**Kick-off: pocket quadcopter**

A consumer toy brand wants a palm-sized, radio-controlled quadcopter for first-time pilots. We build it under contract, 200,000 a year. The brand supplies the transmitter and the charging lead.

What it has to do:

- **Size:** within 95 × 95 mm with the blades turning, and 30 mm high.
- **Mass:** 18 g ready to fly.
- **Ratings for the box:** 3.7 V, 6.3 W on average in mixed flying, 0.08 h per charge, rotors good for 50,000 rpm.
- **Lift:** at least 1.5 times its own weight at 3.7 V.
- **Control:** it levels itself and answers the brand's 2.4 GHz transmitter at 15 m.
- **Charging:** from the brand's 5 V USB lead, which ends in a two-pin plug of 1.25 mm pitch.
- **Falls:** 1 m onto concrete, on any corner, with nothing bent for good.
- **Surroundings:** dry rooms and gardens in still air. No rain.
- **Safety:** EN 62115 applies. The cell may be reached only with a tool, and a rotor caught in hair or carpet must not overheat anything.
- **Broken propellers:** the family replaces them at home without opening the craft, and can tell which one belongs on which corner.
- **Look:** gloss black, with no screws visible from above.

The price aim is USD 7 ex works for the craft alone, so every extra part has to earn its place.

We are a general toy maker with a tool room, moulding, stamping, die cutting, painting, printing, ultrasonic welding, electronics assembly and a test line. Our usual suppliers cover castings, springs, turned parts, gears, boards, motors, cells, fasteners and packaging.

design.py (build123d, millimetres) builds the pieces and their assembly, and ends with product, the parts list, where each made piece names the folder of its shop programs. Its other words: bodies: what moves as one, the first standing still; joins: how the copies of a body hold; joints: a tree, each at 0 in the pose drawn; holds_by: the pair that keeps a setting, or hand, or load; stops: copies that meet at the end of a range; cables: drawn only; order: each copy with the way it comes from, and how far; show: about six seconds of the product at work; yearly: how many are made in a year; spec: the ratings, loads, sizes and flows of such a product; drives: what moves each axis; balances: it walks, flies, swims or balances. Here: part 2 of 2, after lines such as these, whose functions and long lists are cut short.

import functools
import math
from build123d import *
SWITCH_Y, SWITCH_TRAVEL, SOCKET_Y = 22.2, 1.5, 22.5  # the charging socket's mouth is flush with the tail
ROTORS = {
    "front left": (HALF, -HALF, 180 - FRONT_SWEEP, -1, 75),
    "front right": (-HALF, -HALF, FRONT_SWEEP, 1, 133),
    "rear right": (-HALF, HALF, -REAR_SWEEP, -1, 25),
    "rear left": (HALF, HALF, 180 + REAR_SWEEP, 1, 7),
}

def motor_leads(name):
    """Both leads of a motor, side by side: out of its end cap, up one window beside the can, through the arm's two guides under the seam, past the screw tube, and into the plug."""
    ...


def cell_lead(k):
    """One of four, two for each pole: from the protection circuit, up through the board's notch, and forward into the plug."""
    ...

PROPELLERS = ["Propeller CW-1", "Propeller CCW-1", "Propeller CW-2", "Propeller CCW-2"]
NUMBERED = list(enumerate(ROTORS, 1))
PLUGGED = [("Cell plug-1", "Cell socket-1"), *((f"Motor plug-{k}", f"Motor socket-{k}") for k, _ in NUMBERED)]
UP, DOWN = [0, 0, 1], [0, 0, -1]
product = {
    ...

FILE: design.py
    # Direct drive; 0.5 mN m an ampere, 70000 rpm unloaded at 3.7 V. The blades lift 9.3 g a rotor for 0.37 mN m at 43000 rpm (drag coefficient 0.16 at a lift coefficient of 0.85).
    # Hover at 20.5 g takes 32000 rpm, 0.21 mN m and 0.46 A at 2.5 V.
    # Full throttle at 3.7 V gives 43500 rpm, 0.38 mN m, 0.8 A and 9.5 g a rotor: 1.85 times the weight, and 1.5 times at 3.2 V.
    # The peak is what the controller allows one motor as it speeds up (1.5 A); stalled, it would give 1.07 mN m at 2.1 A.
    "drives": [{"joint": name, "by": [f"Motor can-{k}", f"Motor rotor-{k}"], "rated": 0.0003, "peak": 0.0007, "speed": 300000} for k, name in NUMBERED],
    "balances": True,
    # CHARGE 5 V from the USB lead at the socket J1: the charger U5 gives the cell 150 mA, with the switch off, and lights the lamp D9 beside the socket until it is full
    # CELL   3.0 to 4.2 V, 4.5 A lasting: the cell, by two red and two black leads and its plug to BT1
    # VBAT   CELL behind the load switch Q5, whose gate the slide switch SW1 pulls low; 1.3 A in hover, 3.4 A at full throttle on a full cell
    # +3V0   regulator U4 from VBAT, 50 mA: controller U1, radio U2 (SPI, wire antenna), inertial sensor U3 (I2C)
    # Motors M1 front left, M2 front right, M3 rear right, M4 rear left: 0.8 A each from VBAT, low-side MOSFETs Q1 to Q4, two leads through each arm to a plug
    # M1 and M3 turn clockwise, with red on pin 1 (VBAT) and blue on pin 2 (MOSFET); M2 and M4 anticlockwise, with white on pin 1 and black on pin 2
    # The controller reads their current on the shunts R20 and R21. It holds the sum under 4.5 A, and stops all motors when a blocked rotor draws 1 A too much for 0.3 s.
    # Lamps from VBAT through Q6: blue D5 and D6 behind the chin's window, red D7 and D8 in the tail's rear wall
    # There are no brakes, encoders or stop button: the switch cuts VBAT, and the controller stops the motors when the radio link drops.
    # The plugs hang outside while the board goes in, and are then pressed home from above, the cell's last; the leads' 3 mm of slack is not drawn
    "cables": [*[lead for name in ROTORS for lead in motor_leads(name)], *[cell_lead(k) for k in range(4)]],
    "order": [
        {"put": ["Lower shell-1"]},
        {"put": ["Cell pad-1"], "from": UP, "travel": 15},
        {"put": ["Cell-1"], "from": UP, "travel": 20},
        *[{"put": [f"Motor can-{k}", f"Motor magnet-{k}", f"Motor bush-{2 * k - 1}", f"Motor bush-{2 * k}", f"Motor end cap-{k}", f"Motor rotor-{k}"], "from": UP, "travel": 20} for k, _ in NUMBERED],
        {"group": "board", "steps": [
            {"put": ["Flight board-1"]},
            {"put": ["Power switch-1", "Switch slider-1"], "from": DOWN, "travel": 8},
            {"put": ["Charging socket-1", *(socket for _, socket in PLUGGED)], "from": UP, "travel": 8},
            {"put": ["Antenna-1"], "from": UP, "travel": 8},
        ]},
        {"put": ["@board"], "from": UP, "travel": 20},
        {"put": ["Board screw-1", "Board screw-2"], "from": UP, "travel": 15},
        {"put": [f"Motor plug-{k}" for k, _ in NUMBERED], "from": UP, "travel": 5},
        {"put": ["Cell plug-1"], "from": UP, "travel": 5},
        {"put": ["Tail cover-1"], "from": UP, "travel": 20},
        {"put": ["Upper shell-1"], "from": UP, "travel": 25},
        {"put": [f"Shell screw-{k}" for k, _ in NUMBERED], "from": DOWN, "travel": 20},
        {"put": PROPELLERS, "from": UP, "travel": 12},
    ],
    "show": [
        {"move": {"power": SWITCH_TRAVEL}, "seconds": 0.6},
        {"light": True, "seconds": 0.4},
        {"move": dict.fromkeys(ROTORS, 720), "seconds": 1.4},
        {"move": dict.fromkeys(ROTORS, 3600), "seconds": 2, "steady": True},
        {"move": {name: 6480 if sense > 0 else 5400 for name, (_, _, _, sense, _) in ROTORS.items()}, "seconds": 1.6, "steady": True},
    ],
    "spec": {"grams": 18, "volts": 3.7, "watts": 6.3, "run_hours": 0.08, "rpm": 50000},
}
